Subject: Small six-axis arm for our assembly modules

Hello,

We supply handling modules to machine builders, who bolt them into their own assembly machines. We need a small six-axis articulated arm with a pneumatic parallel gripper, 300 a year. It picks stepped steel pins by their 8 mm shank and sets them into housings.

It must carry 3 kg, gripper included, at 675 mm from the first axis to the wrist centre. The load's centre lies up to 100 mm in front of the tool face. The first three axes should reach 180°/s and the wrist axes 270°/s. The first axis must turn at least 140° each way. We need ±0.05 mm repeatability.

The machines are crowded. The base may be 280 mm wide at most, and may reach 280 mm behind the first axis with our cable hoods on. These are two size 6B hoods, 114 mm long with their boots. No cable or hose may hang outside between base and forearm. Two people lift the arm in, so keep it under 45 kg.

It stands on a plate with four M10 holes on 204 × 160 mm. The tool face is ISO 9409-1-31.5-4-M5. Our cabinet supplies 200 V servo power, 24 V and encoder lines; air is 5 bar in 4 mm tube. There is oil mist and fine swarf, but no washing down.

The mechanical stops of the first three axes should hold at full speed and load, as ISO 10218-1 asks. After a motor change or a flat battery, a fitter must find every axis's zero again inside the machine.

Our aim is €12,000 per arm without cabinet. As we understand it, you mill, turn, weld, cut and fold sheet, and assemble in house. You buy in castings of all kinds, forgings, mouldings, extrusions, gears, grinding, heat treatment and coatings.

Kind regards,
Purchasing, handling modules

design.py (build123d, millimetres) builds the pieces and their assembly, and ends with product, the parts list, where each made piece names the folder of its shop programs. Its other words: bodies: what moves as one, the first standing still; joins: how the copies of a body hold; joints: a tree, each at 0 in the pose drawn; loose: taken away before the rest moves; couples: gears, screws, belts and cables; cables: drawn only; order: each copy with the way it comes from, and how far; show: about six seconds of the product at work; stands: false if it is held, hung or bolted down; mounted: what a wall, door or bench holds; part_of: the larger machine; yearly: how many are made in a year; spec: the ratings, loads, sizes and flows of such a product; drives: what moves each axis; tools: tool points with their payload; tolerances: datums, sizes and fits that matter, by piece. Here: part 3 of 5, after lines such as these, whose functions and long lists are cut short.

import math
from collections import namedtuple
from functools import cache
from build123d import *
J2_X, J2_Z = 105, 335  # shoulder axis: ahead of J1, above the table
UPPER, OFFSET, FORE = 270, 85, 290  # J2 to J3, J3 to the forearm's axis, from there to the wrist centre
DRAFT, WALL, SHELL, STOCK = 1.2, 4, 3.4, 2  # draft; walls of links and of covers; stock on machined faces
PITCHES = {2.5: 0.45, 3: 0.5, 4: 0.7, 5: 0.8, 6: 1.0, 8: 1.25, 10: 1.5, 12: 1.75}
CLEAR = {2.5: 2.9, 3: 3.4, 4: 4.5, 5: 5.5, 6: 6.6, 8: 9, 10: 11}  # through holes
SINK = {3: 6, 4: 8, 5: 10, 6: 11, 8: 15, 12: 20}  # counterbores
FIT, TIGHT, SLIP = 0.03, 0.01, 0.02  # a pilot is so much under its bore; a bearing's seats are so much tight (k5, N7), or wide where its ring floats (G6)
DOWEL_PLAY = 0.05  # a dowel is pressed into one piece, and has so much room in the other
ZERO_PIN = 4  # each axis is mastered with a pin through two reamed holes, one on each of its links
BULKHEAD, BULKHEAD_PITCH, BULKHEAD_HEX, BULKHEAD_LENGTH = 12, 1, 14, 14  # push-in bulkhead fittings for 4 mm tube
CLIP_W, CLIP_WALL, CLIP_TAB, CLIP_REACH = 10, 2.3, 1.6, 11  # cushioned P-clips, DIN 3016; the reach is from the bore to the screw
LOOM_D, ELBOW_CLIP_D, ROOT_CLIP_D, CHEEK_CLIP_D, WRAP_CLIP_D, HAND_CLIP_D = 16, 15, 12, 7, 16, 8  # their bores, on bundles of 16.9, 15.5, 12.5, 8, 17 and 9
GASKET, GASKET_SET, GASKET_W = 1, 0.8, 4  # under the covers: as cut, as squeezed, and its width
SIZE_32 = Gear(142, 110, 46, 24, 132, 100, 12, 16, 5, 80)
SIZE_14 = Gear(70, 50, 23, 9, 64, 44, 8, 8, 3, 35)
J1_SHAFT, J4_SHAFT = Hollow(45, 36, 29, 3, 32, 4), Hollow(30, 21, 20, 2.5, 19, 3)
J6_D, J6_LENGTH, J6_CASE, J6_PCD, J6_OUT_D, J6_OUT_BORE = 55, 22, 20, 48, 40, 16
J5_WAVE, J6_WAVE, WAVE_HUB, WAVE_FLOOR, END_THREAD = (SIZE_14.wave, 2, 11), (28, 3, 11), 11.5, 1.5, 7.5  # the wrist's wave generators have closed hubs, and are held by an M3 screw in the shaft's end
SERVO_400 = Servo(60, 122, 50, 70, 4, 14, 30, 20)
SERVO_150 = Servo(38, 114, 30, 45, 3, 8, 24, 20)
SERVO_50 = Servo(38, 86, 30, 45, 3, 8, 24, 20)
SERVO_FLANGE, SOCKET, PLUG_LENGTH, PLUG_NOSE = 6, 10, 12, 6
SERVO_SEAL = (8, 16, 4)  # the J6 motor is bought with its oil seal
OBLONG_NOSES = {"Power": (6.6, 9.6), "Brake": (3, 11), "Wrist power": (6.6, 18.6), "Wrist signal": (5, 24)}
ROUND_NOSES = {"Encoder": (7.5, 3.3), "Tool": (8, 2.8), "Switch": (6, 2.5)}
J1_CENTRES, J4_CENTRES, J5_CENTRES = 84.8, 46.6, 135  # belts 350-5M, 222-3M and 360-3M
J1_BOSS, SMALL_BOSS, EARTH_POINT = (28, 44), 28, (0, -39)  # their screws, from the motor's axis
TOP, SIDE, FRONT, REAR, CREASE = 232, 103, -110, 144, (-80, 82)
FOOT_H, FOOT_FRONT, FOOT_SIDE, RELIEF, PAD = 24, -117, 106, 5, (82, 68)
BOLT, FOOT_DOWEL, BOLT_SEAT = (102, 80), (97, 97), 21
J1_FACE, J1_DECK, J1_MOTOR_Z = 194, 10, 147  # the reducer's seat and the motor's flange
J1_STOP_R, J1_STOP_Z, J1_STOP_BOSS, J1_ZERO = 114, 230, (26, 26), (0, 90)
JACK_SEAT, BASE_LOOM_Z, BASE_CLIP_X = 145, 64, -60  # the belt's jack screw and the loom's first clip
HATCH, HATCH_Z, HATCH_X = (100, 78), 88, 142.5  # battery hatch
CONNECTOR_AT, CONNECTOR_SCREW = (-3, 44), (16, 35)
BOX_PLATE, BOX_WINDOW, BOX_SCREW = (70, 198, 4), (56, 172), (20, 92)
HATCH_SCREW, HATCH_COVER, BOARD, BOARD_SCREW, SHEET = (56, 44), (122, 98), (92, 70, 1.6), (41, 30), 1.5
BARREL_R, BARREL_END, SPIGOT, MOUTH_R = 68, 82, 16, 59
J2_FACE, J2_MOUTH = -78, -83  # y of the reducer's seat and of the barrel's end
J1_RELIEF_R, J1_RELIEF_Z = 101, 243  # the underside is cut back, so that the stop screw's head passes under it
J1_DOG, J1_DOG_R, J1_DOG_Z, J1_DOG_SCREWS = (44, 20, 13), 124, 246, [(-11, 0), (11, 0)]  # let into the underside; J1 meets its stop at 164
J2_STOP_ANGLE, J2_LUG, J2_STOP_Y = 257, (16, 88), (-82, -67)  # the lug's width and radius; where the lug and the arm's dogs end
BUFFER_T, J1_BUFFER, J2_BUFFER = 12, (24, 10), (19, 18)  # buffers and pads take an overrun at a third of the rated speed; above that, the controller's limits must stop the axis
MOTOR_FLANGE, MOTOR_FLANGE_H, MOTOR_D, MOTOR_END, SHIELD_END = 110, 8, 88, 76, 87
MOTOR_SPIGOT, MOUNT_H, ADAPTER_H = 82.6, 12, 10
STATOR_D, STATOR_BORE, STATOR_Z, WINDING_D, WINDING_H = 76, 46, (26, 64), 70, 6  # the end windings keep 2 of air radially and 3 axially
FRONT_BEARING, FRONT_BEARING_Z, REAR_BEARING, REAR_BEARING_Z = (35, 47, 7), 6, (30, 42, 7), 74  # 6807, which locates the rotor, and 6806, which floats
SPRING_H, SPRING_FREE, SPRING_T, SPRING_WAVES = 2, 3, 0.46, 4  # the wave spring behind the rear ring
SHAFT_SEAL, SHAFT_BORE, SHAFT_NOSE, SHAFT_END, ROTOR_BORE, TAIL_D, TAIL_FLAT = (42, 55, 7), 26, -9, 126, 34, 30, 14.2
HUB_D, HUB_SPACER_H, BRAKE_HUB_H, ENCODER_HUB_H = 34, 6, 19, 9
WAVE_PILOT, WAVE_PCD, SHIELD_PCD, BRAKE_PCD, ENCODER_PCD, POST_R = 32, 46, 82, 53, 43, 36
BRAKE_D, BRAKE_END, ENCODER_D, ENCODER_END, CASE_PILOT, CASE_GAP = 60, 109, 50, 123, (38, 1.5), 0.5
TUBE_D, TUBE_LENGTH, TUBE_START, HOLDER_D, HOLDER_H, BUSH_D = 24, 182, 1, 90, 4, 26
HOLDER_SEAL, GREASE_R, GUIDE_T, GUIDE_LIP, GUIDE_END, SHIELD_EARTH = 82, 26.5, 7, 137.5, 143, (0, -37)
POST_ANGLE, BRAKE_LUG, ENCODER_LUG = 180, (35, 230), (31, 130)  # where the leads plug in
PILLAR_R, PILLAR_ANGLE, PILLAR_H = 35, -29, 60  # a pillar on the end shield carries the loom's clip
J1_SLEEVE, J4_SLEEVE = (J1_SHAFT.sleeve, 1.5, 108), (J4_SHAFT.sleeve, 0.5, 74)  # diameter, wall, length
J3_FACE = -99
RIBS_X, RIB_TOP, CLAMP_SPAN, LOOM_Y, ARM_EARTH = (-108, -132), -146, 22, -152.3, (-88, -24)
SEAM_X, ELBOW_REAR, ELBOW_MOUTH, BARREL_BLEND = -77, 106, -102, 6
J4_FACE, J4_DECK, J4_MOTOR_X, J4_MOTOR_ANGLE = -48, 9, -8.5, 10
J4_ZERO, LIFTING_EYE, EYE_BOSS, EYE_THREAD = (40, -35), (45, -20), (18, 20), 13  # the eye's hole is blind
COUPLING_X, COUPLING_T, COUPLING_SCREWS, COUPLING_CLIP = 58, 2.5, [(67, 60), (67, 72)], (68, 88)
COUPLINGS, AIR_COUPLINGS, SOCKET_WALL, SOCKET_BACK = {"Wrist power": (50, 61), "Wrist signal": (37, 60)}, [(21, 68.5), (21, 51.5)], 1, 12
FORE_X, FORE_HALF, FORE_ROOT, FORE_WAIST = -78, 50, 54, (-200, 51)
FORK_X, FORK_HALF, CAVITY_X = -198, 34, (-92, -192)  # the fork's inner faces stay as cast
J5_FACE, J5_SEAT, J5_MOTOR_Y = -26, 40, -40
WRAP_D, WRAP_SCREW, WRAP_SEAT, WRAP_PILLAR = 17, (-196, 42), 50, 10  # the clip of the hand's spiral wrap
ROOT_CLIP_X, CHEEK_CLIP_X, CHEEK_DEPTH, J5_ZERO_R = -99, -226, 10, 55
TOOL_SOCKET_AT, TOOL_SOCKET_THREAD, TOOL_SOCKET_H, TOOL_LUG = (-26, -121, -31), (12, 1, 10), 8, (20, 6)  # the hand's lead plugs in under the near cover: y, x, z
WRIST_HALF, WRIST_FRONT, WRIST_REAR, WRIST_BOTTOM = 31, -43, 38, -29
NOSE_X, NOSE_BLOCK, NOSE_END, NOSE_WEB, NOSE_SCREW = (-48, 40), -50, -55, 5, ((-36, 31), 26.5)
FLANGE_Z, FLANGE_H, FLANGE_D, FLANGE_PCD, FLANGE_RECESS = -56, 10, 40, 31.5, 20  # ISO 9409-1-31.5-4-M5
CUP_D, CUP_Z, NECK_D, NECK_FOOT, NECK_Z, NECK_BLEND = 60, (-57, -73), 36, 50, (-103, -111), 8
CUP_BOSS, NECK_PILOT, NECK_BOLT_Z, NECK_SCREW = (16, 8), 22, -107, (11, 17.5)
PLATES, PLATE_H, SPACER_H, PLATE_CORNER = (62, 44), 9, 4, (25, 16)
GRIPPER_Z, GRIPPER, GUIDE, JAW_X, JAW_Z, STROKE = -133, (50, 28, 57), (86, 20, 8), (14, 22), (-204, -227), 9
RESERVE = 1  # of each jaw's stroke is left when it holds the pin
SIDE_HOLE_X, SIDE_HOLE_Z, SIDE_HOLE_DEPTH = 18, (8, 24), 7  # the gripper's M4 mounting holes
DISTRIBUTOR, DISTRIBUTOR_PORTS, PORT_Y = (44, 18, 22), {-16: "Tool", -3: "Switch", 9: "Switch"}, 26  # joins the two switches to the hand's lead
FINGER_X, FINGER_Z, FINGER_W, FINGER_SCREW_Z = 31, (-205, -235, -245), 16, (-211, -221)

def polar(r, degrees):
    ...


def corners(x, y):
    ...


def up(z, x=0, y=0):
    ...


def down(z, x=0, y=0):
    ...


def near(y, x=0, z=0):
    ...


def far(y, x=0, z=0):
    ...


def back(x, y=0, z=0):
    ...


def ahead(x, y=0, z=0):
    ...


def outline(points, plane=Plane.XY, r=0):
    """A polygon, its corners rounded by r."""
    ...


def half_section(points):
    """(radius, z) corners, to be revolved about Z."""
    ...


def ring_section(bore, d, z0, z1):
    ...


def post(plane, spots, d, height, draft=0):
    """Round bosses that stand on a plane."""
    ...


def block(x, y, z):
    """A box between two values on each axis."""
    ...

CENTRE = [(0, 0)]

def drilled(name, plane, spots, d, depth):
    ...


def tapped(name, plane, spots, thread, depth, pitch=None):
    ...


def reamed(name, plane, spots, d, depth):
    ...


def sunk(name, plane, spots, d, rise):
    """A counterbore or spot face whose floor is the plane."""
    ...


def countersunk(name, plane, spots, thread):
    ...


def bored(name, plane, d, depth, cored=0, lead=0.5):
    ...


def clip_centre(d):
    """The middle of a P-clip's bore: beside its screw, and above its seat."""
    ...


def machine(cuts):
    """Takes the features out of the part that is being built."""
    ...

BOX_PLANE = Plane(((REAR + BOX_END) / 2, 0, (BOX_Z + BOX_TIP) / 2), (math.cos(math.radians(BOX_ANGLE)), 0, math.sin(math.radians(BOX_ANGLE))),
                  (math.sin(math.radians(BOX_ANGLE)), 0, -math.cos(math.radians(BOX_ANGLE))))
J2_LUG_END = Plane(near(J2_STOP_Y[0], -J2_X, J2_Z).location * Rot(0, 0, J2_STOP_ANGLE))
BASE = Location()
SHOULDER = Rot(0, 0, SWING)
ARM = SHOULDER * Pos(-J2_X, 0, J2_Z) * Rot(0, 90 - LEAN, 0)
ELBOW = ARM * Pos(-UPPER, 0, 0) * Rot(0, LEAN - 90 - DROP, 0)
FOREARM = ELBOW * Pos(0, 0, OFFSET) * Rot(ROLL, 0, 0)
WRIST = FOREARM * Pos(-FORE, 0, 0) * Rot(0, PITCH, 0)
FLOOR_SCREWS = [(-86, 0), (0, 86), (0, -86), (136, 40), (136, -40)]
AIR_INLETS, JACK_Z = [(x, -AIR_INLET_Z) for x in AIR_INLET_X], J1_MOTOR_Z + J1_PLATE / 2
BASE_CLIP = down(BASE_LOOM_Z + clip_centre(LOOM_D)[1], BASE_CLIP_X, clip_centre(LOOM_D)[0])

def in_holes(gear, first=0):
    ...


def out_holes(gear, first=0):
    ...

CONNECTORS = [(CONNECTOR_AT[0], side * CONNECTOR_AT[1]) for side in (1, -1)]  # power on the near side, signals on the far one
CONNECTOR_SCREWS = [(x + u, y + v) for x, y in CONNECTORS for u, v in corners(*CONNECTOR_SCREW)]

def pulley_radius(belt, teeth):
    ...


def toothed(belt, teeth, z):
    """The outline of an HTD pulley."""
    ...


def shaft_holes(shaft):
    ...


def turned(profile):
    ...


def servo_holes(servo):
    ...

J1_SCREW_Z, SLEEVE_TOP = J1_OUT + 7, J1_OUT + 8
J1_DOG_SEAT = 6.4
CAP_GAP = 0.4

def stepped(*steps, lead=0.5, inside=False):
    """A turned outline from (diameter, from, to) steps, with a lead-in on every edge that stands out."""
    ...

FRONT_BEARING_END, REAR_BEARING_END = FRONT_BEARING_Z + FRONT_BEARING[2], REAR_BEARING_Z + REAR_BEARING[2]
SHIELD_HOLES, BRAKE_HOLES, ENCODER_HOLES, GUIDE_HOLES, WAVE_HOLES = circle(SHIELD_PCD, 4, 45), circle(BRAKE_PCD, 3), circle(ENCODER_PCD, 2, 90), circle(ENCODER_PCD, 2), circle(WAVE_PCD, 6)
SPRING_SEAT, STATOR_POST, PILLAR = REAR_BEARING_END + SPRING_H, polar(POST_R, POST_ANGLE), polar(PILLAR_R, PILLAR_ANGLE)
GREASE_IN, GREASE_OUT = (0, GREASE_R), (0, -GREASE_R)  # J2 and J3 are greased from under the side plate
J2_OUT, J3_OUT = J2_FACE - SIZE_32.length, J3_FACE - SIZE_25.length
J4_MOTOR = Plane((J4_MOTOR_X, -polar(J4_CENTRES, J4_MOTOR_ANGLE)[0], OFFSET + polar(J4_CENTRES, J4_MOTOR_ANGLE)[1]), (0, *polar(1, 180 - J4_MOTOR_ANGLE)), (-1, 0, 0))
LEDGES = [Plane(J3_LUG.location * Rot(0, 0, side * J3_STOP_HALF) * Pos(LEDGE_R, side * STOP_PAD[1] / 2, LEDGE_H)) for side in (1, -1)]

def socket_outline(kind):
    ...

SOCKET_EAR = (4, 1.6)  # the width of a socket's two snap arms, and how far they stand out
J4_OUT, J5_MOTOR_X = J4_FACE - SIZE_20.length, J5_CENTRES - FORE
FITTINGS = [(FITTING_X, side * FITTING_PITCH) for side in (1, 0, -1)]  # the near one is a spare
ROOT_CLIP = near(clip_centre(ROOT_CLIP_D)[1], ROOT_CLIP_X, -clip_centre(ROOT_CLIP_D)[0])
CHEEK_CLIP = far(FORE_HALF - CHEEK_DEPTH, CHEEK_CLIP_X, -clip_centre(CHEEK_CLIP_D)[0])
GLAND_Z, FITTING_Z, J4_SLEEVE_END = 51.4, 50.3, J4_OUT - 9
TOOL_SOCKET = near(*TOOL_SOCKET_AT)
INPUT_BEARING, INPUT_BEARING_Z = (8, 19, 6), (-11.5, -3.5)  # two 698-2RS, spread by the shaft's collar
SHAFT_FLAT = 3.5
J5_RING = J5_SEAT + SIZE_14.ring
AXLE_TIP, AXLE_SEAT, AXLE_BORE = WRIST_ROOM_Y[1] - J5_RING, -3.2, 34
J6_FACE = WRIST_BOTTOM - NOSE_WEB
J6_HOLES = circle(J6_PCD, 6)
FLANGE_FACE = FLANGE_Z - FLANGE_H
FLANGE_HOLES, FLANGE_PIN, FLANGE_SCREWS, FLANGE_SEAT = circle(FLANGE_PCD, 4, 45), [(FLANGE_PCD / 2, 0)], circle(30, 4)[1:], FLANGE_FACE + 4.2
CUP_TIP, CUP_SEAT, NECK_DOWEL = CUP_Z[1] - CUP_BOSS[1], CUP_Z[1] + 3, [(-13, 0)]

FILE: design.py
TOOL_CUP = (stepped((CUP_BOSS[0] - FIT, CUP_TIP, CUP_Z[1]), (CUP_D, CUP_Z[1], CUP_Z[0])), [(0, CUP_TIP), (0, FLANGE_FACE), (FLANGE_D / 2, FLANGE_FACE), (FLANGE_D / 2, CUP_Z[0] - 0.5), (FLANGE_D / 2 + 0.5, CUP_Z[0])])
TOOL_CUP_CUTS = [sunk("heads", down(CUP_SEAT), FLANGE_HOLES, SINK[5], 3), drilled("screws", down(CUP_SEAT), FLANGE_HOLES, CLEAR[5], 5), reamed("pin", down(CUP_Z[1]), FLANGE_PIN, 5 + DOWEL_PLAY, 8),
                 reamed("neck's dowel", down(CUP_Z[1]), NECK_DOWEL, 4 + DOWEL_PLAY, 8), tapped("neck's bolt", down(CUP_TIP), CENTRE, 8, FLANGE_FACE - CUP_TIP + 3),
                 reamed("J6 zero pin", back(CUP_D / 2, 0, CUP_Z[0] - 5), CENTRE, ZERO_PIN, 6)]


def make_tool_cup():
    with BuildPart() as cup:
        revolve(turned(TOOL_CUP), Axis.Z)
        machine(TOOL_CUP_CUTS)
    return cup.part

NECK_TIP, NECK_HOLES = NECK_Z[1] - 3, corners(*NECK_SCREW)
NECK = ([*stepped((NECK_PILOT - FIT, NECK_TIP, NECK_Z[1]), (NECK_FOOT, NECK_Z[1], NECK_Z[0]))[:-2], (NECK_FOOT / 2, NECK_Z[0]), (NECK_D / 2, NECK_Z[0] + NECK_BLEND), (NECK_D / 2, CUP_Z[1] - 0.5), (NECK_D / 2 - 0.5, CUP_Z[1])],
        [(0, NECK_TIP), (0, CUP_TIP - 0.5), (CUP_BOSS[0] / 2, CUP_TIP - 0.5), (CUP_BOSS[0] / 2, CUP_Z[1] - 0.5), (CUP_BOSS[0] / 2 + 0.5, CUP_Z[1])])
NECK_CUTS = [sunk("bolt's head", down(NECK_BOLT_Z), CENTRE, SINK[8], NECK_BOLT_Z - NECK_TIP), drilled("bolt", down(NECK_BOLT_Z), CENTRE, CLEAR[8], CUP_TIP - NECK_BOLT_Z + 1),
             tapped("plates", down(NECK_Z[1]), NECK_HOLES, 3, 7), reamed("dowel", up(CUP_Z[1]), NECK_DOWEL, 4, 7)]


def make_neck():
    with BuildPart() as neck:
        revolve(turned(NECK), Axis.Z)
        machine(NECK_CUTS)
    return neck.part


SPACER_Z = NECK_Z[1] - PLATE_H
STACK_SCREWS, STACK_DOWELS = corners(*PLATE_CORNER)[::2], corners(*PLATE_CORNER)[1::2]
GRIPPER_HOLES = [(14, 0), (-14, 0)]
NECK_SCREW_Z, HAND_CLIP = GRIPPER_Z + 3.2, far(PLATES[1] / 2, 0, SPACER_Z + 3.8)
UPPER_PLATE_CUTS = [bored("pilot", up(NECK_Z[1]), NECK_PILOT, PLATE_H + 0.5), drilled("stack screws", up(NECK_Z[1]), STACK_SCREWS, CLEAR[4], 10), reamed("dowels", up(NECK_Z[1]), STACK_DOWELS, 4 + DOWEL_PLAY, 10),
                    drilled("neck screws", up(NECK_Z[1]), NECK_HOLES, CLEAR[3], 10), tapped("clip", HAND_CLIP, CENTRE, 4, 7.5)]
LOWER_PLATE_CUTS = [tapped("stack screws", up(SPACER_Z - SPACER_H), STACK_SCREWS, 4, 11), reamed("dowels", up(SPACER_Z - SPACER_H), STACK_DOWELS, 4, 10),
                    sunk("heads", up(GRIPPER_Z + 3.6), GRIPPER_HOLES, SINK[5], PLATE_H - 3.6), drilled("gripper screws", up(GRIPPER_Z + 3.6), GRIPPER_HOLES, CLEAR[5], 5),
                    drilled("neck screws", up(SPACER_Z - SPACER_H), NECK_HOLES, CLEAR[3], 10), sunk("neck screws' heads", down(NECK_SCREW_Z), NECK_HOLES, SINK[3], NECK_SCREW_Z - GRIPPER_Z)]
SPACER_CUTS = [drilled("neck screws", up(SPACER_H), NECK_HOLES, CLEAR[3], SPACER_H + 1)]


def plate_outline(z):
    with BuildSketch(up(z)) as plate:
        RectangleRounded(*PLATES, 2)
    return plate.sketch


def make_upper_plate():
    with BuildPart() as plate:
        extrude(plate_outline(SPACER_Z), amount=PLATE_H)
        machine(UPPER_PLATE_CUTS)
    return plate.part


def make_lower_plate():
    with BuildPart() as plate:
        extrude(plate_outline(GRIPPER_Z), amount=PLATE_H)
        machine(LOWER_PLATE_CUTS)
    return plate.part


def spacer_plate_flat():
    with BuildSketch() as flat:
        RectangleRounded(PLATES[0] - 2, PLATES[1] - 2, 2)
        RectangleRounded(38, 28, 4, mode=Mode.SUBTRACT)
        with Locations(*corners(*PLATE_CORNER)):
            Circle(CLEAR[4] / 2, mode=Mode.SUBTRACT)
    return flat.sketch


def make_spacer_plate():
    with BuildPart() as spacer:
        extrude(spacer_plate_flat(), amount=SPACER_H)
        machine(SPACER_CUTS)
    return spacer.part


PIN_SHANK, PIN_STEPS = 8, (-233, -249, -273, -283)
FINGER_OUTLINE = [(JAW_X[1], FINGER_Z[0]), (JAW_X[1], FINGER_Z[1]), (RESERVE + 0.1, FINGER_Z[1]), (RESERVE + 0.1, FINGER_Z[2]), (FINGER_X, FINGER_Z[2]), (FINGER_X, FINGER_Z[0])]
FINGER_CUTS = [drilled("screws", back(FINGER_X), [(0, z) for z in FINGER_SCREW_Z], CLEAR[4], 10), countersunk("lower screw", back(FINGER_X), [(0, FINGER_SCREW_Z[1])], 4),
               bored("nest for the work", down(FINGER_Z[2]), PIN_SHANK, FINGER_Z[1] - FINGER_Z[2] + 0.5, 0, 0)]


def finger_outline():
    with BuildSketch(near(FINGER_W / 2)) as side:
        Polygon(*FINGER_OUTLINE, align=None)
        fillet(side.vertices().sort_by_distance((*FINGER_OUTLINE[1], 0))[0], 3.5)  # the cutter's radius
    return side.sketch


def make_finger():
    with BuildPart() as finger:
        extrude(finger_outline(), amount=FINGER_W)
        machine(FINGER_CUTS)
    return finger.part


WORK_PIN = (stepped((10, PIN_STEPS[3], PIN_STEPS[2]), (17, PIN_STEPS[2], PIN_STEPS[1]), (PIN_SHANK, PIN_STEPS[1], PIN_STEPS[0])), None)


def make_work_pin():
    with BuildPart() as pin:
        revolve(turned(WORK_PIN), Axis.Z)
    return pin.part


def bores(spots, d, z0, z1):
    return post(up(min(z0, z1)), spots, d, abs(z1 - z0))


def female(spots, thread, z0, z1):
    return [{"male": False, "d": thread, "pitch": PITCHES[thread], "from": [x, y, z0], "to": [x, y, z1]} for x, y in spots]


def d_section(d, flat, z):
    with BuildSketch(up(z)) as sketch:
        Circle(d / 2)
        with Locations((flat + d / 2, 0)):
            Rectangle(d, d, mode=Mode.SUBTRACT)
    return sketch.sketch


# A strain-wave reducer stands on its circular spline at z = 0; the flexspline's flange is at z = length.
def race(gear, play=0):
    """The crossed rollers' path, between the two rings."""
    r, z = gear.spline / 2 + play, gear.length - gear.ring / 2 - 1.5
    return [(r, z - 2 - play), (r + 2 + play, z), (r, z + 2 + play)]


def circular_spline(gear, first=0, shaft=None):
    r, bore, top = gear.spline / 2 - FIT / 2, gear.wave / 2 + 1.3, gear.length - 3.1
    front = [(bore, 3), (shaft.d / 2 + 0.05, 3), (shaft.d / 2 + 0.05, -8), (bore, -8), (bore, 0)] if shaft else [(bore, 0)]
    with BuildPart() as spline:
        revolve(half_section([*front, (r - 0.4, 0), (r, 0.4), *race(gear, -FIT / 2), (r, top), (bore, top)]), Axis.Z)
        add(bores(in_holes(gear, first), gear.screw, 0, 3 * gear.screw), mode=Mode.SUBTRACT)
    return spline.part


def flexspline(gear, first=0, shaft=None, through=False):
    r, cup, end, bore = gear.outer / 2 - FIT / 2, gear.wave / 2 + 0.1, gear.length, gear.spline / 2 + 0.05
    middle = [(shaft.d / 2 + 0.05, end), (shaft.d / 2 + 0.05, end - 6), (cup, end - 6)] if shaft else [(cup, end)]
    with BuildPart() as spline:
        revolve(half_section([(cup, 4), (cup + 1, 4), (cup + 1, end - 3), (bore, end - 3), *race(gear, 0.05)[::-1], (bore, end - gear.ring), (r, end - gear.ring), (r, end - 0.4), (r - 0.4, end), *middle]), Axis.Z)
        add(bores(out_holes(gear, first), CLEAR[gear.screw] if through else gear.screw, end - gear.ring, end), mode=Mode.SUBTRACT)
    return spline.part


def hollow_wave_generator(gear, shaft):
    with BuildPart() as generator:
        revolve(ring_section(shaft.bore, shaft.d - FIT, -shaft.out, gear.length - 1), Axis.Z)
        revolve(ring_section(shaft.bore, gear.wave, 3.1, 4 + gear.wave / 6), Axis.Z)
        add(bores(shaft_holes(shaft), shaft.screw, -shaft.out, 8 - shaft.out), mode=Mode.SUBTRACT)
    return generator.part


def flanged_wave_generator(gear, face):
    """Screwed to the rotor shaft's flange, which lies at z = face."""
    top = face + 15
    with BuildPart() as generator:
        revolve(ring_section(WAVE_PILOT, WAVE_PCD + 10, face, top), Axis.Z)
        revolve(ring_section(WAVE_PILOT, gear.wave, max(face, 4), top), Axis.Z)
        add(bores(WAVE_HOLES, CLEAR[3], face, top), mode=Mode.SUBTRACT)
        add(bores(WAVE_HOLES, SINK[3], face + 5, top), mode=Mode.SUBTRACT)
    return generator.part


# J5's hub is drawn against the inner bearing's ring; J6's floor lies on the end of the motor's shaft
J5_WAVE_MOUTH, J5_WAVE_SEAT, J6_WAVE_SEAT = SIZE_14.length + INPUT_BEARING_Z[0], J5_WAVE[1] + 1, SERVO_50.reach - NOSE_WEB + WAVE_FLOOR


def bored_wave_generator(sizes, mouth, seat):
    """The shaft enters its hub at mouth, and the end screw's head bears at seat."""
    (d, z0, z1), out = sizes, math.copysign(1, seat - mouth)
    with BuildPart() as generator:
        add(bores(CENTRE, d, z0, z1) + bores(CENTRE, WAVE_HUB, mouth, seat))
        extrude(d_section(8 + FIT, SHAFT_FLAT + FIT, mouth), amount=seat - mouth - out * WAVE_FLOOR, mode=Mode.SUBTRACT)
        add(bores(CENTRE, CLEAR[3], mouth, seat) + bores(CENTRE, SINK[3] + 1, seat, seat + 2 * out), mode=Mode.SUBTRACT)
    return generator.part


J6_SEAT = J6_CASE - 4.5


def make_j6_reducer_case():
    r = J6_D / 2 - FIT / 2
    with BuildPart() as case:
        revolve(half_section([(15.2, 0), (r - 0.4, 0), (r, 0.4), (r, J6_CASE), (20.05, J6_CASE), (20.05, 17.5), (21.1, 16.5), (20.05, 15.5), (20.05, 11.9), (15.2, 11.9)]), Axis.Z)
        add(bores(J6_HOLES, CLEAR[3], 0, J6_CASE), mode=Mode.SUBTRACT)
        add(bores(J6_HOLES, 5.7, J6_SEAT, J6_CASE), mode=Mode.SUBTRACT)
    return case.part


def make_j6_reducer_output():
    r = J6_OUT_D / 2
    with BuildPart() as output:
        revolve(half_section([(14.1, 3), (15, 3), (15, 12), (r, 12), (r, 15.55), (r + 1, 16.5), (r, 17.45), (r, J6_LENGTH), (J6_OUT_BORE / 2, J6_LENGTH), (J6_OUT_BORE / 2, 12), (14.1, 12)]), Axis.Z)
        add(bores(FLANGE_SCREWS, 4, J6_LENGTH - 8, J6_LENGTH), mode=Mode.SUBTRACT)
        add(bores(FLANGE_PIN, 5, J6_LENGTH - 4, J6_LENGTH), mode=Mode.SUBTRACT)
    return output.part


# A servo motor's flange lies on z = 0, its shaft points up, and its two sockets, for power and for the encoder, are on the -x side.
def servo_sockets(servo):
    return [up(12 - servo.length, -servo.frame / 2 - SOCKET / 2, y) for y in (-6, 7.5)]


def plug_nose(kind, depth=PLUG_NOSE, under=0):
    """The keyed part of a plug that enters its socket, below z = 0."""
    with BuildPart() as nose:
        with BuildSketch() as section:
            if kind in ROUND_NOSES:
                add(d_section(*ROUND_NOSES[kind], 0))
            else:
                Rectangle(*[size - under for size in OBLONG_NOSES[kind]])
                chamfer(section.vertices().group_by(Axis.X)[-1], 1)
        extrude(amount=-depth)
    return nose.part


def socket_hole(kind, plane):
    return plug_nose(kind, PLUG_NOSE + 0.5, 2 * TIGHT).moved(plane.location)


def servo_case(servo):
    half, tail = servo.frame / 2, 14 - servo.length
    with BuildPart() as case:
        with BuildSketch() as flange:
            Rectangle(servo.frame, servo.frame)
            chamfer(flange.vertices(), 1.2)
        extrude(amount=-SERVO_FLANGE)
        with BuildSketch(up(-SERVO_FLANGE)) as stack:
            Rectangle(servo.frame, servo.frame)
            chamfer(stack.vertices(), servo.frame * 0.31)
        extrude(amount=SERVO_FLANGE - servo.length)
        add(bores(CENTRE, servo.pilot - FIT, 0, 2.5))
        for kind, socket, width in zip(("Power", "Encoder"), servo_sockets(servo), (13, 10)):
            add(block((-half - SOCKET, -half + 8), (socket.origin.Y - width / 2, socket.origin.Y + width / 2), (-servo.length, 12 - servo.length)))
            add(socket_hole(kind, socket), mode=Mode.SUBTRACT)
        add(bores(servo_holes(servo), CLEAR[servo.screw], -SERVO_FLANGE, 0), mode=Mode.SUBTRACT)
        add(bores(CENTRE, servo.shaft + 0.1, tail, 3), mode=Mode.SUBTRACT)
        add(bores(CENTRE, half + 0.6, tail + 23.9, -9.9), mode=Mode.SUBTRACT)
        if servo is SERVO_50:
            add(bores(CENTRE, SERVO_SEAL[1], 2.5 - SERVO_SEAL[2], 2.5), mode=Mode.SUBTRACT)
    return case.part


def servo_rotor(servo):
    tail = 14 - servo.length
    with BuildPart() as rotor:
        add(bores(CENTRE, servo.shaft, tail + 1, 3))
        add(bores(CENTRE, servo.frame / 2, tail + 24, -10))
        extrude(d_section(servo.shaft, servo.shaft / 2 - 0.5, 3), amount=servo.reach - 3)
        if servo is SERVO_50:
            add(bores(CENTRE, 3, servo.reach - END_THREAD, servo.reach), mode=Mode.SUBTRACT)
    return rotor.part


def round_plug(kind):
    r = ROUND_NOSES[kind][0] / 2 + 0.75
    with BuildPart() as plug:
        add(plug_nose(kind))
        revolve(half_section([(0, 0), (r, 0), (r, 8), (3, PLUG_LENGTH), (0, PLUG_LENGTH)]), Axis.Z)
    return plug.part


def latching_plug(kind):
    x, y = OBLONG_NOSES[kind][0] / 2 + 0.8, OBLONG_NOSES[kind][1] / 2 + 0.6
    with BuildPart() as plug:
        add([plug_nose(kind), block((-x, x), (-y, y), (0, PLUG_LENGTH)), block((-x - 1.5, -x), (-1.7, 1.7), (0.5, 9))])
    return plug.part


SOCKET_FACE = COUPLING_T + 3


def panel_socket(kind):
    """It is pushed up through a plate that lies on z = 0, until the barbs of its two arms catch."""
    (x, y), (width, reach) = [size / 2 for size in socket_outline(kind)], SOCKET_EAR
    arm = [(y, -10), (y + reach, -10), (y + reach, COUPLING_T), (y + reach + 0.6, COUPLING_T), (y + reach - 0.2, SOCKET_FACE), (y + reach - 0.8, SOCKET_FACE), (y + reach - 0.8, -8), (y, -8)]
    with BuildPart() as socket:
        add([block((-x, x), (-y, y), (-SOCKET_BACK, SOCKET_FACE)), block((-x - 1.2, x + 1.2), (-y, y), (-1.5, 0))])
        for side in (1, -1):
            extrude(outline([(side * u, v) for u, v in arm], Plane.YZ), amount=width / 2, both=True)
        add(socket_hole(kind, up(SOCKET_FACE)), mode=Mode.SUBTRACT)
    return socket.part


def make_tool_socket():
    d, _, length = TOOL_SOCKET_THREAD
    with BuildPart() as socket:
        add(bores(CENTRE, d, -length, TOOL_SOCKET_H))
        with BuildSketch():
            RegularPolygon(d / 2 + 1, 6, major_radius=False)
        extrude(amount=5)
        add(socket_hole("Tool", up(TOOL_SOCKET_H)), mode=Mode.SUBTRACT)
    return socket.part


def motor_pulley(belt, teeth, bore, screw):
    """A flanged stock pulley, about the middle of its belt, with one set screw."""
    r, half = pulley_radius(belt, teeth), belt.width / 2 + 0.3
    with BuildPart() as pulley:
        extrude(toothed(belt, teeth, 0), amount=half, both=True)
        for side in (1, -1):
            add(bores(CENTRE, 2 * r + 4, side * half, side * (half + 0.7)))
        add(bores(CENTRE, bore, -half - 1, half + 1), mode=Mode.SUBTRACT)
        add(post(back(0), CENTRE, screw, r), mode=Mode.SUBTRACT)
    return pulley.part


def timing_belt(belt, motor_teeth, teeth, centres):
    """Round the motor's pulley at the origin and the driven one on -x; its teeth are left out."""
    with BuildPart() as loop:
        for grow, mode in ((belt.back, Mode.ADD), (0.02, Mode.SUBTRACT)):
            small, large = pulley_radius(belt, motor_teeth) + grow, pulley_radius(belt, teeth) + grow
            turn = math.degrees(math.acos((large - small) / centres))
            (x0, y0), (x1, y1) = polar(small, turn), polar(large, turn)
            with BuildSketch(up(-belt.width / 2)):
                with BuildLine():
                    for side in (1, -1):
                        Line((x0, side * y0), (x1 - centres, side * y1))
                    ThreePointArc((x0, y0), (small, 0), (x0, -y0))
                    ThreePointArc((x1 - centres, y1), (-centres - large, 0), (x1 - centres, -y1))
                make_face()
            extrude(amount=belt.width, mode=mode)
    return loop.part


def ring(bore, d, z0, z1):
    with BuildPart() as plain:
        revolve(ring_section(bore, d, z0, z1), Axis.Z)
    return plain.part


def bearing_ring(sizes, outer):
    """One ring of a sealed ball bearing; the outer one carries the balls and the seals."""
    bore, d, width = sizes
    land, lip = bore / 2 + 0.325 * (d - bore) / 2, (d - bore) / 6
    with BuildPart() as race_ring:
        if outer:
            revolve(half_section([(land + 0.05, 0.3), (d / 2 - lip, 0.3), (d / 2 - lip, 0), (d / 2, 0), (d / 2, width), (d / 2 - lip, width), (d / 2 - lip, width - 0.3), (land + 0.05, width - 0.3)]), Axis.Z)
        else:
            revolve(ring_section(bore, 2 * land, 0, width), Axis.Z)
    return race_ring.part


def lip_seal(bore, d, width):
    with BuildPart() as seal:
        revolve(half_section([(d / 2, 0), (d / 2, width), (bore / 2 + 0.8, width), (bore / 2, 1.5), (bore / 2, 0.8), (bore / 2 + 1.2, 0.8), (bore / 2 + 1.8, width - 1.2), (d / 2 - 1.2, width - 1.2), (d / 2 - 1.2, 0)]), Axis.Z)
    return seal.part


def o_ring(bore, cord=1.5):
    with BuildPart() as seal:
        Torus((bore + cord) / 2, cord / 2)
    return seal.part


def make_wave_spring():
    r, width, swing, count = REAR_BEARING[1] / 2 - 1.8, 3.4, (SPRING_H + 0.3 - SPRING_T) / 2, 8 * SPRING_WAVES
    with BuildPart() as spring:
        for k in range(count):
            with BuildSketch(Plane(Rot(0, 0, 360 * k / count) * Pos(r, 0, SPRING_H / 2 + swing * math.sin(k * math.pi / 4)) * Rot(90, 0, 0))):
                Rectangle(width, SPRING_T)
        loft()
    return spring.part


STATOR_SOCKET = up(SHIELD_END + 8, *STATOR_POST)
BRAKE_SOCKET, ENCODER_SOCKET = [Plane(Rot(0, 0, angle) * Pos(r, 0, z)) for (r, angle), z in ((BRAKE_LUG, BRAKE_END), (ENCODER_LUG, ENCODER_END))]


def make_stator():
    with BuildPart() as stator:
        revolve(ring_section(STATOR_BORE, STATOR_D - 0.04, *STATOR_Z), Axis.Z)
        revolve(ring_section(STATOR_BORE + 3, WINDING_D, STATOR_Z[0] - WINDING_H, STATOR_Z[1] + WINDING_H), Axis.Z)
        add(bores([polar(POST_R - 1.7, POST_ANGLE)], 6, STATOR_Z[1], MOTOR_END + 2))  # the sleeved leads
        with BuildSketch(STATOR_SOCKET):
            RectangleRounded(10, 13, 1.5)
        extrude(amount=MOTOR_END + 1 - STATOR_SOCKET.origin.Z)
        add(socket_hole("Power", STATOR_SOCKET), mode=Mode.SUBTRACT)
    return stator.part


def make_rotor():
    with BuildPart() as rotor:
        revolve(ring_section(ROTOR_BORE, STATOR_BORE - 1, STATOR_Z[0] - 1, STATOR_Z[1] + 1), Axis.Z)
        revolve(ring_section(ROTOR_BORE, ROTOR_BORE + 4.5, FRONT_BEARING_END, STATOR_Z[0]), Axis.Z)  # its sleeve bears on the front bearing
    return rotor.part


def hollow_case(kind, d, z0, z1, room, socket):
    """The housing of a brake or an encoder, with a spigot that centres it, and its socket on a lug."""
    bore, middle, (pilot, depth) = HUB_D + 2 * CASE_GAP, (z0 + z1) / 2, CASE_PILOT
    with BuildPart() as case:
        revolve(ring_section(bore, d, z0, z1), Axis.Z)
        revolve(ring_section(bore, pilot - FIT, z0 - depth, z0), Axis.Z)
        add(block((-8, 5), (-7, 7), (-10, 0)).moved(socket.location))
        revolve(ring_section(TAIL_D, room + 1, middle - 1.5 - CASE_GAP, middle + 1.5 + CASE_GAP), Axis.Z, mode=Mode.SUBTRACT)
        add(socket_hole(kind, socket), mode=Mode.SUBTRACT)
    return case.part


def hollow_disc(z0, z1, d, hub_z, hub_h):
    """What turns in the middle of a case from z0 to z1."""
    with BuildPart() as disc:
        add(bores(CENTRE, HUB_D, hub_z, hub_z + hub_h))
        add(bores(CENTRE, d, (z0 + z1) / 2 - 1.5, (z0 + z1) / 2 + 1.5))
        extrude(d_section(TAIL_D, TAIL_FLAT + 0.02, z0), amount=z1 - z0, mode=Mode.SUBTRACT)
    return disc.part


BRAKE_SEAT, ENCODER_SEAT = BRAKE_END - 3.2, ENCODER_END - 3.2


def make_brake():
    with BuildPart() as brake:
        add(hollow_case("Brake", BRAKE_D, SHIELD_END, BRAKE_END, 46, BRAKE_SOCKET))
        add(bores(BRAKE_HOLES, CLEAR[3], SHIELD_END, BRAKE_END) + bores(ENCODER_HOLES, 3, BRAKE_END - 8, BRAKE_END), mode=Mode.SUBTRACT)
        add(bores(BRAKE_HOLES, SINK[3], BRAKE_SEAT, BRAKE_END) + bores(CENTRE, CASE_PILOT[0], BRAKE_END - CASE_PILOT[1] - 0.3, BRAKE_END), mode=Mode.SUBTRACT)
    return brake.part


def make_encoder():
    with BuildPart() as encoder:
        add(hollow_case("Encoder", ENCODER_D, BRAKE_END, ENCODER_END, 37, ENCODER_SOCKET))
        add(bores(ENCODER_HOLES, CLEAR[3], BRAKE_END, ENCODER_END) + bores(GUIDE_HOLES, 3, ENCODER_END - 7, ENCODER_END), mode=Mode.SUBTRACT)
        add(bores(ENCODER_HOLES, SINK[3], ENCODER_SEAT, ENCODER_END), mode=Mode.SUBTRACT)
    return encoder.part


def buffer(size):
    with BuildPart() as pad:
        with BuildSketch():
            RectangleRounded(*size, 1)
        extrude(amount=BUFFER_T)
    return pad.part


# A heavy-duty connector of size 6B stands on z = 0. The power insert is one block with two coding pins, the signal insert two modules: neither hood enters the other housing.
SOCKET_H, HOOD_END, HOOD_GLAND = 29, 76, 92


def coding(kind, play):
    """What stands up in a housing, and is left free in its hood."""
    return bores([(13, 19), (-13, 19)], 5 + 2 * play, 14, SOCKET_H - 1 + play) if kind == "Power" else [block((-18, 18), (-2 - play, 2 + play), (14, SOCKET_H - 1 + play))]


def connector_housing(kind):
    with BuildPart() as housing:
        with BuildSketch():
            RectangleRounded(43, 80, 4)
        extrude(amount=4)
        with BuildSketch():
            RectangleRounded(43, 60, 5)
        extrude(amount=SOCKET_H)
        add(block((-16, 16), (-23, 23), (-4, 0)))  # the insert
        with BuildSketch(near(30)) as lever:
            Polygon((-26, 12), (-22, 8), (24, 10), (31, 22), (31, 44), (24, 48), (-20, 44), (-26, 36), align=None)
            fillet(lever.vertices(), 3)
        extrude(amount=60)
        add(block((-21.6, 21.6), (-30.1, 30.1), (SOCKET_H, 60)), mode=Mode.SUBTRACT)
        add(block((-18, 18), (-24, 24), (14, SOCKET_H)), mode=Mode.SUBTRACT)
        add(coding(kind, 0))
        add(bores(corners(*CONNECTOR_SCREW), CLEAR[4], 0, 4), mode=Mode.SUBTRACT)
    return housing.part


def connector_hood(kind):
    with BuildPart() as hood:
        with BuildSketch(up(SOCKET_H)):
            RectangleRounded(43, 60, 5)
        extrude(amount=HOOD_END - SOCKET_H)
        chamfer(hood.edges().group_by(Axis.Z)[-1], 4)
        add(block((-17.9, 17.9), (-23.9, 23.9), (15, SOCKET_H)))
        add(coding(kind, 0.2), mode=Mode.SUBTRACT)
        add(block((-14, 14), (-30.6, 30.6), (58, 66)))  # the label holders
        with BuildSketch(up(HOOD_END)):
            RegularPolygon(17, 6, major_radius=False)
        extrude(amount=6)
        add(bores(CENTRE, 31, HOOD_END, HOOD_GLAND))
    return hood.part


def make_connector_boot():
    with BuildPart() as boot:
        revolve(half_section([(9, HOOD_GLAND), (13, HOOD_GLAND), (14, HOOD_GLAND + 22), (9, HOOD_GLAND + 22)]), Axis.Z)
    return boot.part


def push_in_fitting(thread, d, height, reach=0):
    """For 4 mm tube, screwed in at z = 0; with reach an elbow that opens to -x. A bulkhead takes a second tube in its stem; the other has a throttle's knob."""
    bulkhead = thread == BULKHEAD
    with BuildPart() as fitting:
        add(bores(CENTRE, thread, -BULKHEAD_LENGTH if bulkhead else -5, 0))
        with BuildSketch():
            RegularPolygon((BULKHEAD_HEX if bulkhead else d) / 2, 6, major_radius=False)
        extrude(amount=4)
        add(bores(CENTRE, d, 4, height))
        if not bulkhead:
            add(bores(CENTRE, 3, height, height + 4) + bores(CENTRE, 6, height + 4, height + 8))
        if reach:
            add(post(ahead(0, 0, height - d / 2), CENTRE, d - 1, reach - 2) + post(ahead(2 - reach, 0, height - d / 2), CENTRE, d, 2))
            add(post(ahead(0, 0, height - d / 2), CENTRE, 4.1, reach), mode=Mode.SUBTRACT)
        add(bores(CENTRE, 4.1 if bulkhead else 2.5, -BULKHEAD_LENGTH, height - (d / 2 if reach else 0)), mode=Mode.SUBTRACT)
    return fitting.part


def make_blanking_plug():
    with BuildPart() as plug:
        revolve(half_section([(0, -12), (1.7, -12), (2.06, -11.5), (2.06, 0), (3, 0), (3, 22), (0, 22)]), Axis.Z)
    return plug.part


UNION_LENGTH = 20


def make_stem_union():
    with BuildPart() as union:
        revolve(half_section([(1.25, -12), (1.7, -12), (2.06, -11.5), (2.06, 0), (3, 0), (3, 4), (4.5, 6), (4.5, UNION_LENGTH - 3), (3.5, UNION_LENGTH - 3), (3.5, UNION_LENGTH), (2.05, UNION_LENGTH), (2.05, 6), (1.25, 6)]), Axis.Z)
    return union.part


def make_grease_nipple():
    with BuildPart() as nipple:
        revolve(half_section([(1, -5.5), (3, -5.5), (3, 3), (2.2, 4), (2.2, 5.5), (3.25, 7), (2, 9.5), (0, 9.5), (0, 7), (1, 7)]), Axis.Z)
        with BuildSketch():
            RegularPolygon(3.5, 6, major_radius=False)
            Circle(1, mode=Mode.SUBTRACT)
        extrude(amount=3)
    return nipple.part


def make_gland():
    with BuildPart() as gland:
        revolve(half_section([(3.3, -8), (6, -8), (6, 5.5), (8.35, 5.5), (8.35, 16), (7.95, 17.1), (6, 22), (3.3, 22)]), Axis.Z)
        with BuildSketch():
            RegularPolygon(7.5, 6, major_radius=False)
            Circle(3.3, mode=Mode.SUBTRACT)
        extrude(amount=3.5)
    return gland.part


LUG_T, LUG_REACH = 0.8, 16


def make_earth_lug():
    with BuildPart() as lug:
        with BuildSketch():
            Circle(4)
            with Locations((5, 0)):
                Rectangle(10, 4)
            Circle(2.15, mode=Mode.SUBTRACT)
        extrude(amount=LUG_T)
        add(post(back(8, 0, 2.2), CENTRE, 4, LUG_REACH - 8))
    return lug.part


def make_cable_bush():
    r, bore, mouth = BUSH_D / 2 + 0.03, TUBE_D / 2 - 1, -HOLDER_H - 1.5
    with BuildPart() as bush:
        revolve(half_section([(bore, TUBE_START), (bore, -HOLDER_H + 0.5), (bore + 2, mouth), (r + 2.5, mouth), (r + 2.5, -HOLDER_H), (r, -HOLDER_H), (r, TUBE_START)]), Axis.Z)
    return bush.part


def make_axle_bush():
    """One is pushed into each end of the stub axle, at z = 0; its rounded flange covers the rim."""
    r, wall = AXLE_BORE / 2 + 0.03, 1.2
    with BuildPart() as bush:
        revolve(half_section([(r - wall, -1.5), (r + 4.4, -1.5), (r + 4.4, 0), (r, 0), (r, 11.5), (r - 0.5, 12), (r - wall, 12)]), Axis.Z)
        fillet(bush.edges().filter_by(GeomType.CIRCLE).group_by(Axis.Z)[0].sort_by(SortBy.RADIUS)[0], 2)
    return bush.part


def make_hole_plug():
    r = ZERO_PIN / 2 + 0.03
    with BuildPart() as plug:
        revolve(half_section([(0, -4.5), (r - 0.4, -4.5), (r, -4), (r, 0), (3.5, 0), (3.5, 2), (0, 2)]), Axis.Z)
    return plug.part


def sleeve_bush(d, wall, _):
    """Pushed over a sleeve's end at z = 0."""
    r, bore = d / 2, d / 2 - wall - 0.2
    with BuildPart() as bush:
        revolve(half_section([(bore, 0), (bore, -1.5), (bore + 1.5, -3), (r + 1.5, -3), (r + 1.5, 5), (r - 0.03, 5), (r - 0.03, 0)]), Axis.Z)
    return bush.part


def p_clip(d):
    """Its tab lies on z = 0 with the screw at the origin, and the bundle runs along y."""
    x, z = clip_centre(d)
    with BuildPart() as clip:
        with BuildSketch(Plane.XZ):
            Polygon((-5, 0), (x, 0), (x, CLIP_TAB), (-5, CLIP_TAB), align=None)
            with Locations((x, z + 0.1)):
                Circle(z)
            with Locations((x, z)):
                Circle(d / 2, mode=Mode.SUBTRACT)
        extrude(amount=CLIP_W / 2, both=True)
        add(bores(CENTRE, CLEAR[4], 0, CLIP_TAB), mode=Mode.SUBTRACT)
    return clip.part


def pillar(height):
    """A hexagon spacer M4, screwed in at z = 0."""
    with BuildPart() as spacer:
        with BuildSketch():
            RegularPolygon(3.5, 6, major_radius=False)
        extrude(amount=height)
        add(bores(CENTRE, 4, -6, 0))
        add(bores(CENTRE, 4, height - 8, height), mode=Mode.SUBTRACT)
    return spacer.part


def make_cable_tie():
    """Round the J6 motor and its two leads."""
    half = SERVO_50.frame / 2
    flat, lead = half - 0.31 * SERVO_50.frame, -half - SOCKET / 2 - 2.3
    side = [(half, flat), (flat, half), (-flat, half), (lead, 9.6)]
    with BuildPart() as tie:
        with BuildSketch():
            inside = add(outline(side + [(x, -y) for x, y in side[::-1]]))
            offset(amount=0.9)
            with Locations((lead - 2, 0)):
                Rectangle(4, 4.5)
            add(inside, mode=Mode.SUBTRACT)
        extrude(amount=2.5)
    return tie.part


def make_breather():
    with BuildPart() as breather:
        revolve(half_section([(1.5, -8), (5, -8), (5, 0), (8.5, 0), (8.5, 4), (6.5, 6), (0, 6), (0, 1), (1.5, 1)]), Axis.Z)
    return breather.part


GUIDE_Z = GRIPPER_Z - GRIPPER[2]
JAW_BASE, PORT_Z, SWITCH_Z = (8, 31), (GRIPPER_Z - 8, GRIPPER_Z - 21), GRIPPER_Z - 30
SWITCH_STEP = STROKE - RESERVE  # the piston's way from open jaws to their grip on the pin; one switch is set at each end of it
SIDE_HOLES = [(side * SIDE_HOLE_X, GUIDE_Z + z) for z in SIDE_HOLE_Z for side in (1, -1)]
DISTRIBUTOR_TOP, DISTRIBUTOR_SEAT = GUIDE_Z + 3 + DISTRIBUTOR[2], GRIPPER[1] / 2 + 4


def make_gripper_body():
    length, width, height = GRIPPER
    with BuildPart() as body:
        with BuildSketch(up(GUIDE_Z)):
            RectangleRounded(length, width, 1.5)
            with Locations(*corners(9.5, width / 2)):
                Rectangle(1.5, 1.6, mode=Mode.SUBTRACT)
        extrude(amount=height)
        add(block((-GUIDE[0] / 2, GUIDE[0] / 2), (-GUIDE[1] / 2, GUIDE[1] / 2), (GUIDE_Z - GUIDE[2], GUIDE_Z)))
        for side in (1, -1):
            way = (side * (JAW_BASE[0] - RESERVE - 0.05), side * (JAW_BASE[1] + STROKE - RESERVE + 0.05))
            add([block(way, (-3.05, 3.05), (GUIDE_Z - GUIDE[2], GUIDE_Z - 2)), block(way, (-6.05, 6.05), (GUIDE_Z - 5.05, GUIDE_Z - 1.95))], mode=Mode.SUBTRACT)
            add(post(near(side * (width - SIDE_HOLE_DEPTH) / 2 + SIDE_HOLE_DEPTH / 2), SIDE_HOLES, 4, SIDE_HOLE_DEPTH), mode=Mode.SUBTRACT)
            add(block((-side * length / 2, -side * (length / 2 - 4)), (6, 10), (GUIDE_Z + 2, GRIPPER_Z)), mode=Mode.SUBTRACT)  # the switches' grooves
        add(bores(GRIPPER_HOLES, 5, GRIPPER_Z - 10, GRIPPER_Z), mode=Mode.SUBTRACT)
        add(post(back(-length / 2), [(-2, z) for z in PORT_Z], 5, 6), mode=Mode.SUBTRACT)
    return body.part


def make_distributor():
    """It lies on the gripper's far face, with its three sockets upward and its two screws in a foot below them."""
    (length, depth, height), face = DISTRIBUTOR, GRIPPER[1] / 2
    with BuildPart() as box:
        add(block((-length / 2, length / 2), (face, DISTRIBUTOR_SEAT), (DISTRIBUTOR_TOP - height, DISTRIBUTOR_TOP)))
        add(block((-length / 2, length / 2), (face, face + depth), (DISTRIBUTOR_TOP - 12, DISTRIBUTOR_TOP)))
        add([socket_hole(kind, up(DISTRIBUTOR_TOP, x, PORT_Y)) for x, kind in DISTRIBUTOR_PORTS.items()], mode=Mode.SUBTRACT)
        add(post(near(DISTRIBUTOR_SEAT), SIDE_HOLES[:2], CLEAR[4], DISTRIBUTOR_SEAT - face), mode=Mode.SUBTRACT)
    return box.part


def make_gripper_jaw():
    with BuildPart() as jaw:
        add([block(JAW_BASE, (-6, 6), (GUIDE_Z - 5, GUIDE_Z - 2)), block(JAW_BASE, (-3, 3), (JAW_Z[0], GUIDE_Z - 2)), block(JAW_BASE, (-9, 9), (JAW_Z[0], GUIDE_Z - GUIDE[2] - 0.05)), block(JAW_X, (-6, 6), JAW_Z)])
        add(post(back(JAW_X[0]), [(0, z) for z in FINGER_SCREW_Z], 4, JAW_X[1] - JAW_X[0]), mode=Mode.SUBTRACT)
    return jaw.part


def make_switch():
    with BuildPart() as switch:
        Box(4, 4, 20, align=(Align.CENTER, Align.CENTER, Align.MAX))
    return switch.part


# ---------------------------------------------------------------- screws and pins
HEADS = {"ISO4762": {2.5: (4.5, 2.5), 3: (5.5, 3), 4: (7, 4), 5: (8.5, 5), 6: (10, 6), 8: (13, 8), 10: (16, 10), 12: (18, 12)}, "ISO7380": {3: (5.7, 1.65), 4: (7.6, 2.2), 5: (9.5, 2.75)}, "ISO10642": {3: (6.72, 1.86), 4: (8.96, 2.48)}}


@cache
def standard(kind, d, length):
    """A screw, with the face that bears at z = 0, or a pin that stands on it."""
    r, tip = d / 2, [(0, -length), (0.4 * d, -length), (d / 2, 0.1 * d - length)]
    head, h = HEADS.get(kind, {}).get(d, (d, 0))
    top = {"ISO4762": [(r, 0), (head / 2, 0), (head / 2, 0.9 * h), (0.45 * head, h), (0, h)], "ISO7380": [(r, 0), (head / 2, 0), (head / 2, 0.15 * h), (0.45 * head, 0.42 * h), (0.34 * head, 0.78 * h), (0.22 * head, h), (0, h)],
           "ISO10642": [(r, -h), (head / 2, 0), (0, 0)], "ISO2338": [(r, -0.1 * d), (0.4 * d, 0), (0, 0)]}.get(kind, [(r, 0), (0, 0)])
    with BuildPart() as screw:
        revolve(half_section([(x, z + length * (kind == "ISO2338")) for x, z in tip + top]), Axis.Z)
        if kind != "ISO2338":
            with BuildSketch(up(h if kind in ("ISO4762", "ISO7380") else 0)):
                RegularPolygon(d * (0.39 if kind == "ISO4762" else 0.27), 6, major_radius=False)
            extrude(amount=-d * (0.55 if kind == "ISO4762" else 0.36), mode=Mode.SUBTRACT)
    return screw.part


# ================================================================ where everything stands
def at(link, plane, spots=CENTRE):
    return [link * plane.location * Pos(*spot) for spot in spots]


def on(link, plane):
    return link * plane.location

J1_GEAR, J2_GEAR, J3_GEAR = on(BASE, up(J1_FACE)), on(SHOULDER, near(J2_FACE, -J2_X, J2_Z)), on(ELBOW, near(J3_FACE))
J4_GEAR, J5_GEAR, J6_GEAR = on(ELBOW, ahead(J4_FACE, 0, OFFSET)), on(WRIST, near(J5_FACE)), on(WRIST, down(J6_FACE))
J1_FLEX, J2_FLEX, J3_FLEX = on(SHOULDER, up(J1_FACE)), on(ARM, near(J2_FACE)), on(ARM, near(J3_FACE, -UPPER))
J4_FLEX, J5_FLEX = on(FOREARM, ahead(J4_FACE)), on(FOREARM, near(J5_FACE, -FORE))
DRIVES = [on(SHOULDER, far(J2_FACE, -J2_X, J2_Z)), on(ELBOW, far(J3_FACE + ADAPTER_H))]
WAVE_FACES = [-SHAFT_NOSE, -SHAFT_NOSE - ADAPTER_H]
CAPS = [on(SHOULDER, far(BARREL_END + CAP_GAP, -J2_X, J2_Z)), on(ELBOW, far(BARREL_END + CAP_GAP))]
HOLDERS = [on(ARM, far(J2_OUT)), on(ARM, far(J3_OUT, -UPPER))]
J1_MOTOR, J4_SERVO, J6_MOTOR = on(BASE, up(J1_MOTOR_Z, J1_CENTRES)), on(ELBOW, J4_MOTOR), on(WRIST, down(WRIST_BOTTOM))
J5_MOTOR = on(FOREARM, near(J5_MOTOR_Y, J5_MOTOR_X)) * Rot(0, 0, 180)
J1_PULLEY, J4_PULLEY = J1_GEAR * down(-J1_SHAFT.out).location, J4_GEAR * down(-J4_SHAFT.out).location
J5_INPUT, J5_AXLE = on(FOREARM, near(-J5_RING, -FORE)), on(FOREARM, far(J5_RING, -FORE))
J1_WHEEL = J1_MOTOR * Pos(0, 0, SERVO_400.belt)
SMALL_WHEELS = [J4_SERVO * Pos(0, 0, SERVO_150.belt), J5_MOTOR * Pos(0, 0, SERVO_50.belt), J5_INPUT * Pos(0, 0, SERVO_50.belt - J5_MOTOR_Y - J5_RING)]
PANEL, HATCH_PLACE = on(BASE, BOX_PLANE), on(BASE, ahead(HATCH_X + SHEET, 0, HATCH_Z))
SOCKETS = at(PANEL, up(BOX_PLATE[2]), CONNECTORS)
STANDOFF_H = 6
EARTHS = [on(J1_MOTOR, down(0, *EARTH_POINT)) * Rot(0, 0, 90), *[on(drive, up(SHIELD_END, *SHIELD_EARTH)) * Rot(0, 0, 180) for drive in DRIVES], on(ARM, near(RIB_TOP, *ARM_EARTH))]
CLAMPS = [on(ARM, near(RIB_TOP, x)) * Rot(0, 0, 90) for x in RIBS_X]
PILLAR_CLIPS = (LOOM_D, ELBOW_CLIP_D)
LOOM_ANGLES = [PILLAR_ANGLE + side * math.degrees(math.asin(clip_centre(d)[0] / PILLAR_R)) for d, side in zip(PILLAR_CLIPS, (1, -1))]  # the loom leaves J2's shaft on one side of the pillar, and J3's on the other
PILLARS, WRAP_POST = [on(drive, up(SHIELD_END, *PILLAR)) for drive in DRIVES], on(FOREARM, up(WRAP_SEAT, *WRAP_SCREW))
PILLAR_TOPS = [place * Pos(0, 0, PILLAR_H) * Rot(0, 0, angle + turn) for place, angle, turn in zip(PILLARS, LOOM_ANGLES, (90, -90))]
CLIPS = {"Loom clip": (LOOM_D, [on(BASE, BASE_CLIP) * Rot(0, 0, 90), PILLAR_TOPS[0]]), "Elbow clip": (ELBOW_CLIP_D, PILLAR_TOPS[1:]),
         "Root clip": (ROOT_CLIP_D, [on(FOREARM, ROOT_CLIP) * Rot(0, 0, 90), on(ELBOW, back(ELBOW_REAR, *COUPLING_CLIP)) * Rot(0, 0, 180)]),
         "Cheek clip": (CHEEK_CLIP_D, [on(FOREARM, CHEEK_CLIP) * Rot(0, 0, -90)]),
         "Wrap clip": (WRAP_CLIP_D, [WRAP_POST * Pos(0, 0, WRAP_PILLAR) * Rot(0, 0, 180)]), "Hand clip": (HAND_CLIP_D, [on(WRIST, HAND_CLIP) * Rot(0, 0, 90)])}
CLIP_SEATS = [seat for _, seats in CLIPS.values() for seat in seats]
DOG_PLACE = on(SHOULDER, up(J1_DOG_Z - J1_DOG[2], -J1_DOG_R))
J1_BUFFERS = [on(SHOULDER, face(side * J1_DOG[1] / 2, -J1_STOP_R, J1_RELIEF_Z - J1_BUFFER[1] / 2)) for side, face in ((1, far), (-1, near))]
J2_BUFFERS = [on(SHOULDER, J2_LUG_END) * Pos(J2_LUG[1] - J2_BUFFER[0] / 2, side * J2_LUG[0] / 2) * Rot(side * (DRAFT - 90), 0, 0) * Pos(0, side * J2_BUFFER[1] / 2) for side in (1, -1)]
SLEEVE_ENDS = [SHOULDER * Pos(0, 0, SLEEVE_TOP - J1_SLEEVE[2]), on(FOREARM, ahead(J4_SLEEVE_END + J4_SLEEVE[2]))]
INLETS, ELBOWS = at(BASE, far(SIDE), AIR_INLETS), at(FOREARM, up(FITTING_Z), FITTINGS)
OUTLETS = [on(elbow, ahead(-22, 0, 12)) for elbow in ELBOWS]
NIPPLES = [on(holder, down(-HOLDER_H, *GREASE_IN)) for holder in HOLDERS]
STOP_PADS = [on(ELBOW, ledge) for ledge in LEDGES]
COUPLING_PLATE = on(ELBOW, back(COUPLING_X))
WRIST_SOCKETS, AIR_UNIONS = {kind: COUPLING_PLATE * Pos(*spot) for kind, spot in COUPLINGS.items()}, at(COUPLING_PLATE, up(COUPLING_T), AIR_COUPLINGS)
WRIST_PLUGS = {kind: socket * Pos(0, 0, SOCKET_FACE) for kind, socket in WRIST_SOCKETS.items()}
HAND_PLUG, *SWITCH_PLUGS = at(WRIST, up(DISTRIBUTOR_TOP), [(x, PORT_Y) for x in DISTRIBUTOR_PORTS])
TOOL_PLUGS = [on(FOREARM, TOOL_SOCKET.offset(TOOL_SOCKET_H)), HAND_PLUG]
AXLE_BUSHES = [on(J5_AXLE, up(AXLE_TIP)), on(J5_AXLE, down(0))]
HOLE_PLUGS = [on(FOREARM, ahead(CAVITY_X[0], *J4_ZERO)), on(FOREARM, near(CHEEK_DEPTH - FORE_HALF, J5_ZERO_R - FORE))]  # in the zero pins' holes
SQUEEZED = Pos(0, 0, (GASKET_SET - GASKET) / 2)  # a gasket is drawn as cut, a little into both its faces
COVERS = [on(FOREARM, near(-FORE_HALF)), on(FOREARM, far(FORE_HALF))]
WRIST_RIM = WRIST * Plane((WRIST_FRONT, 0, 0), (0, -1, 0), (-1, 0, 0)).location
WRIST_FACE = WRIST_RIM * Pos(0, 0, GASKET_SET)
JAWS = [WRIST, WRIST * Rot(0, 0, 180)]
PORTS = [WRIST * Plane((-GRIPPER[0] / 2, -2, z), (0, -1, 0), (-1, 0, 0)).location for z in PORT_Z]
SWITCHES = [on(WRIST, up(SWITCH_Z + side * SWITCH_STEP / 2, side * (GRIPPER[0] / 2 - 2), 8)) for side in (1, -1)]
PLUGS = {"J1": [on(J1_MOTOR, socket) for socket in servo_sockets(SERVO_400)],
         **{axis: [on(drive, socket) for socket in (STATOR_SOCKET, ENCODER_SOCKET, BRAKE_SOCKET)] for axis, drive in zip(("J2", "J3"), DRIVES)},
         **{axis: [on(motor, socket) for socket in servo_sockets(servo)] for axis, motor, servo in (("J4", J4_SERVO, SERVO_150), ("J5", J5_MOTOR, SERVO_50), ("J6", J6_MOTOR, SERVO_50))}}


def both(places, plane, spots=CENTRE):
    return [spot for place in places for spot in at(place, plane, spots)]


CAP_SCREW, BUTTON, SET_SCREW, DOWEL = "ISO4762", "ISO7380", "ISO4026", "ISO2338"
# Every screw is set with medium threadlocker. Faces that close a grease room and have no O-ring (J3's spline, J5, J6) get flange sealant,
# and so do the fittings' threads and the pedestal's floor, hatch and connector plate.
FIXINGS = {
    "Hold-down bolt": (CAP_SCREW, 10, BOLT_SEAT, at(BASE, up(BOLT_SEAT), corners(*BOLT))),
    "Floor screw": (BUTTON, 4, 8, at(BASE, down(RELIEF - SHEET), FLOOR_SCREWS)),
    "Panel screw": (CAP_SCREW, 4, 12, at(PANEL, up(BOX_PLATE[2]), corners(*BOX_SCREW))),
    "Connector screw": (CAP_SCREW, 4, 8, at(PANEL, up(BOX_PLATE[2] + 4), CONNECTOR_SCREWS)),
    "Hatch screw": (BUTTON, 4, 8, at(HATCH_PLACE, down(0), corners(*HATCH_SCREW))),
    "Board screw": (BUTTON, 3, 6, at(HATCH_PLACE, up(STANDOFF_H + BOARD[2]), corners(*BOARD_SCREW))),
    "J1 spline screw": (CAP_SCREW, 5, 20, at(J1_GEAR, down(-J1_DECK), in_holes(SIZE_32))),
    "J1 pulley screw": (CAP_SCREW, 3, 10, at(J1_PULLEY, up(J1_SHAFT.cap), shaft_holes(J1_SHAFT))),
    "J1 motor screw": (CAP_SCREW, 4, 12, at(J1_MOTOR, down(-SERVO_FLANGE), servo_holes(SERVO_400))),
    "J1 plate screw": (CAP_SCREW, 5, 20, at(J1_MOTOR, down(0), corners(*J1_BOSS))),
    "Jack screw": (CAP_SCREW, 4, 30, at(BASE, back(JACK_SEAT, 0, JACK_Z))),
    "Earth screw": (CAP_SCREW, 4, 6, both(EARTHS, up(LUG_T))),
    "J1 set screw": (SET_SCREW, 5, 16, at(J1_WHEEL, back(SERVO_400.shaft / 2 - 0.5 + 16))),
    "J1 stop": (CAP_SCREW, 12, 25, at(BASE, up(J1_STOP_Z, J1_STOP_R))),  # class 12.9
    "Dog screw": (CAP_SCREW, 6, 16, at(DOG_PLACE, down(J1_DOG_SEAT), J1_DOG_SCREWS)),
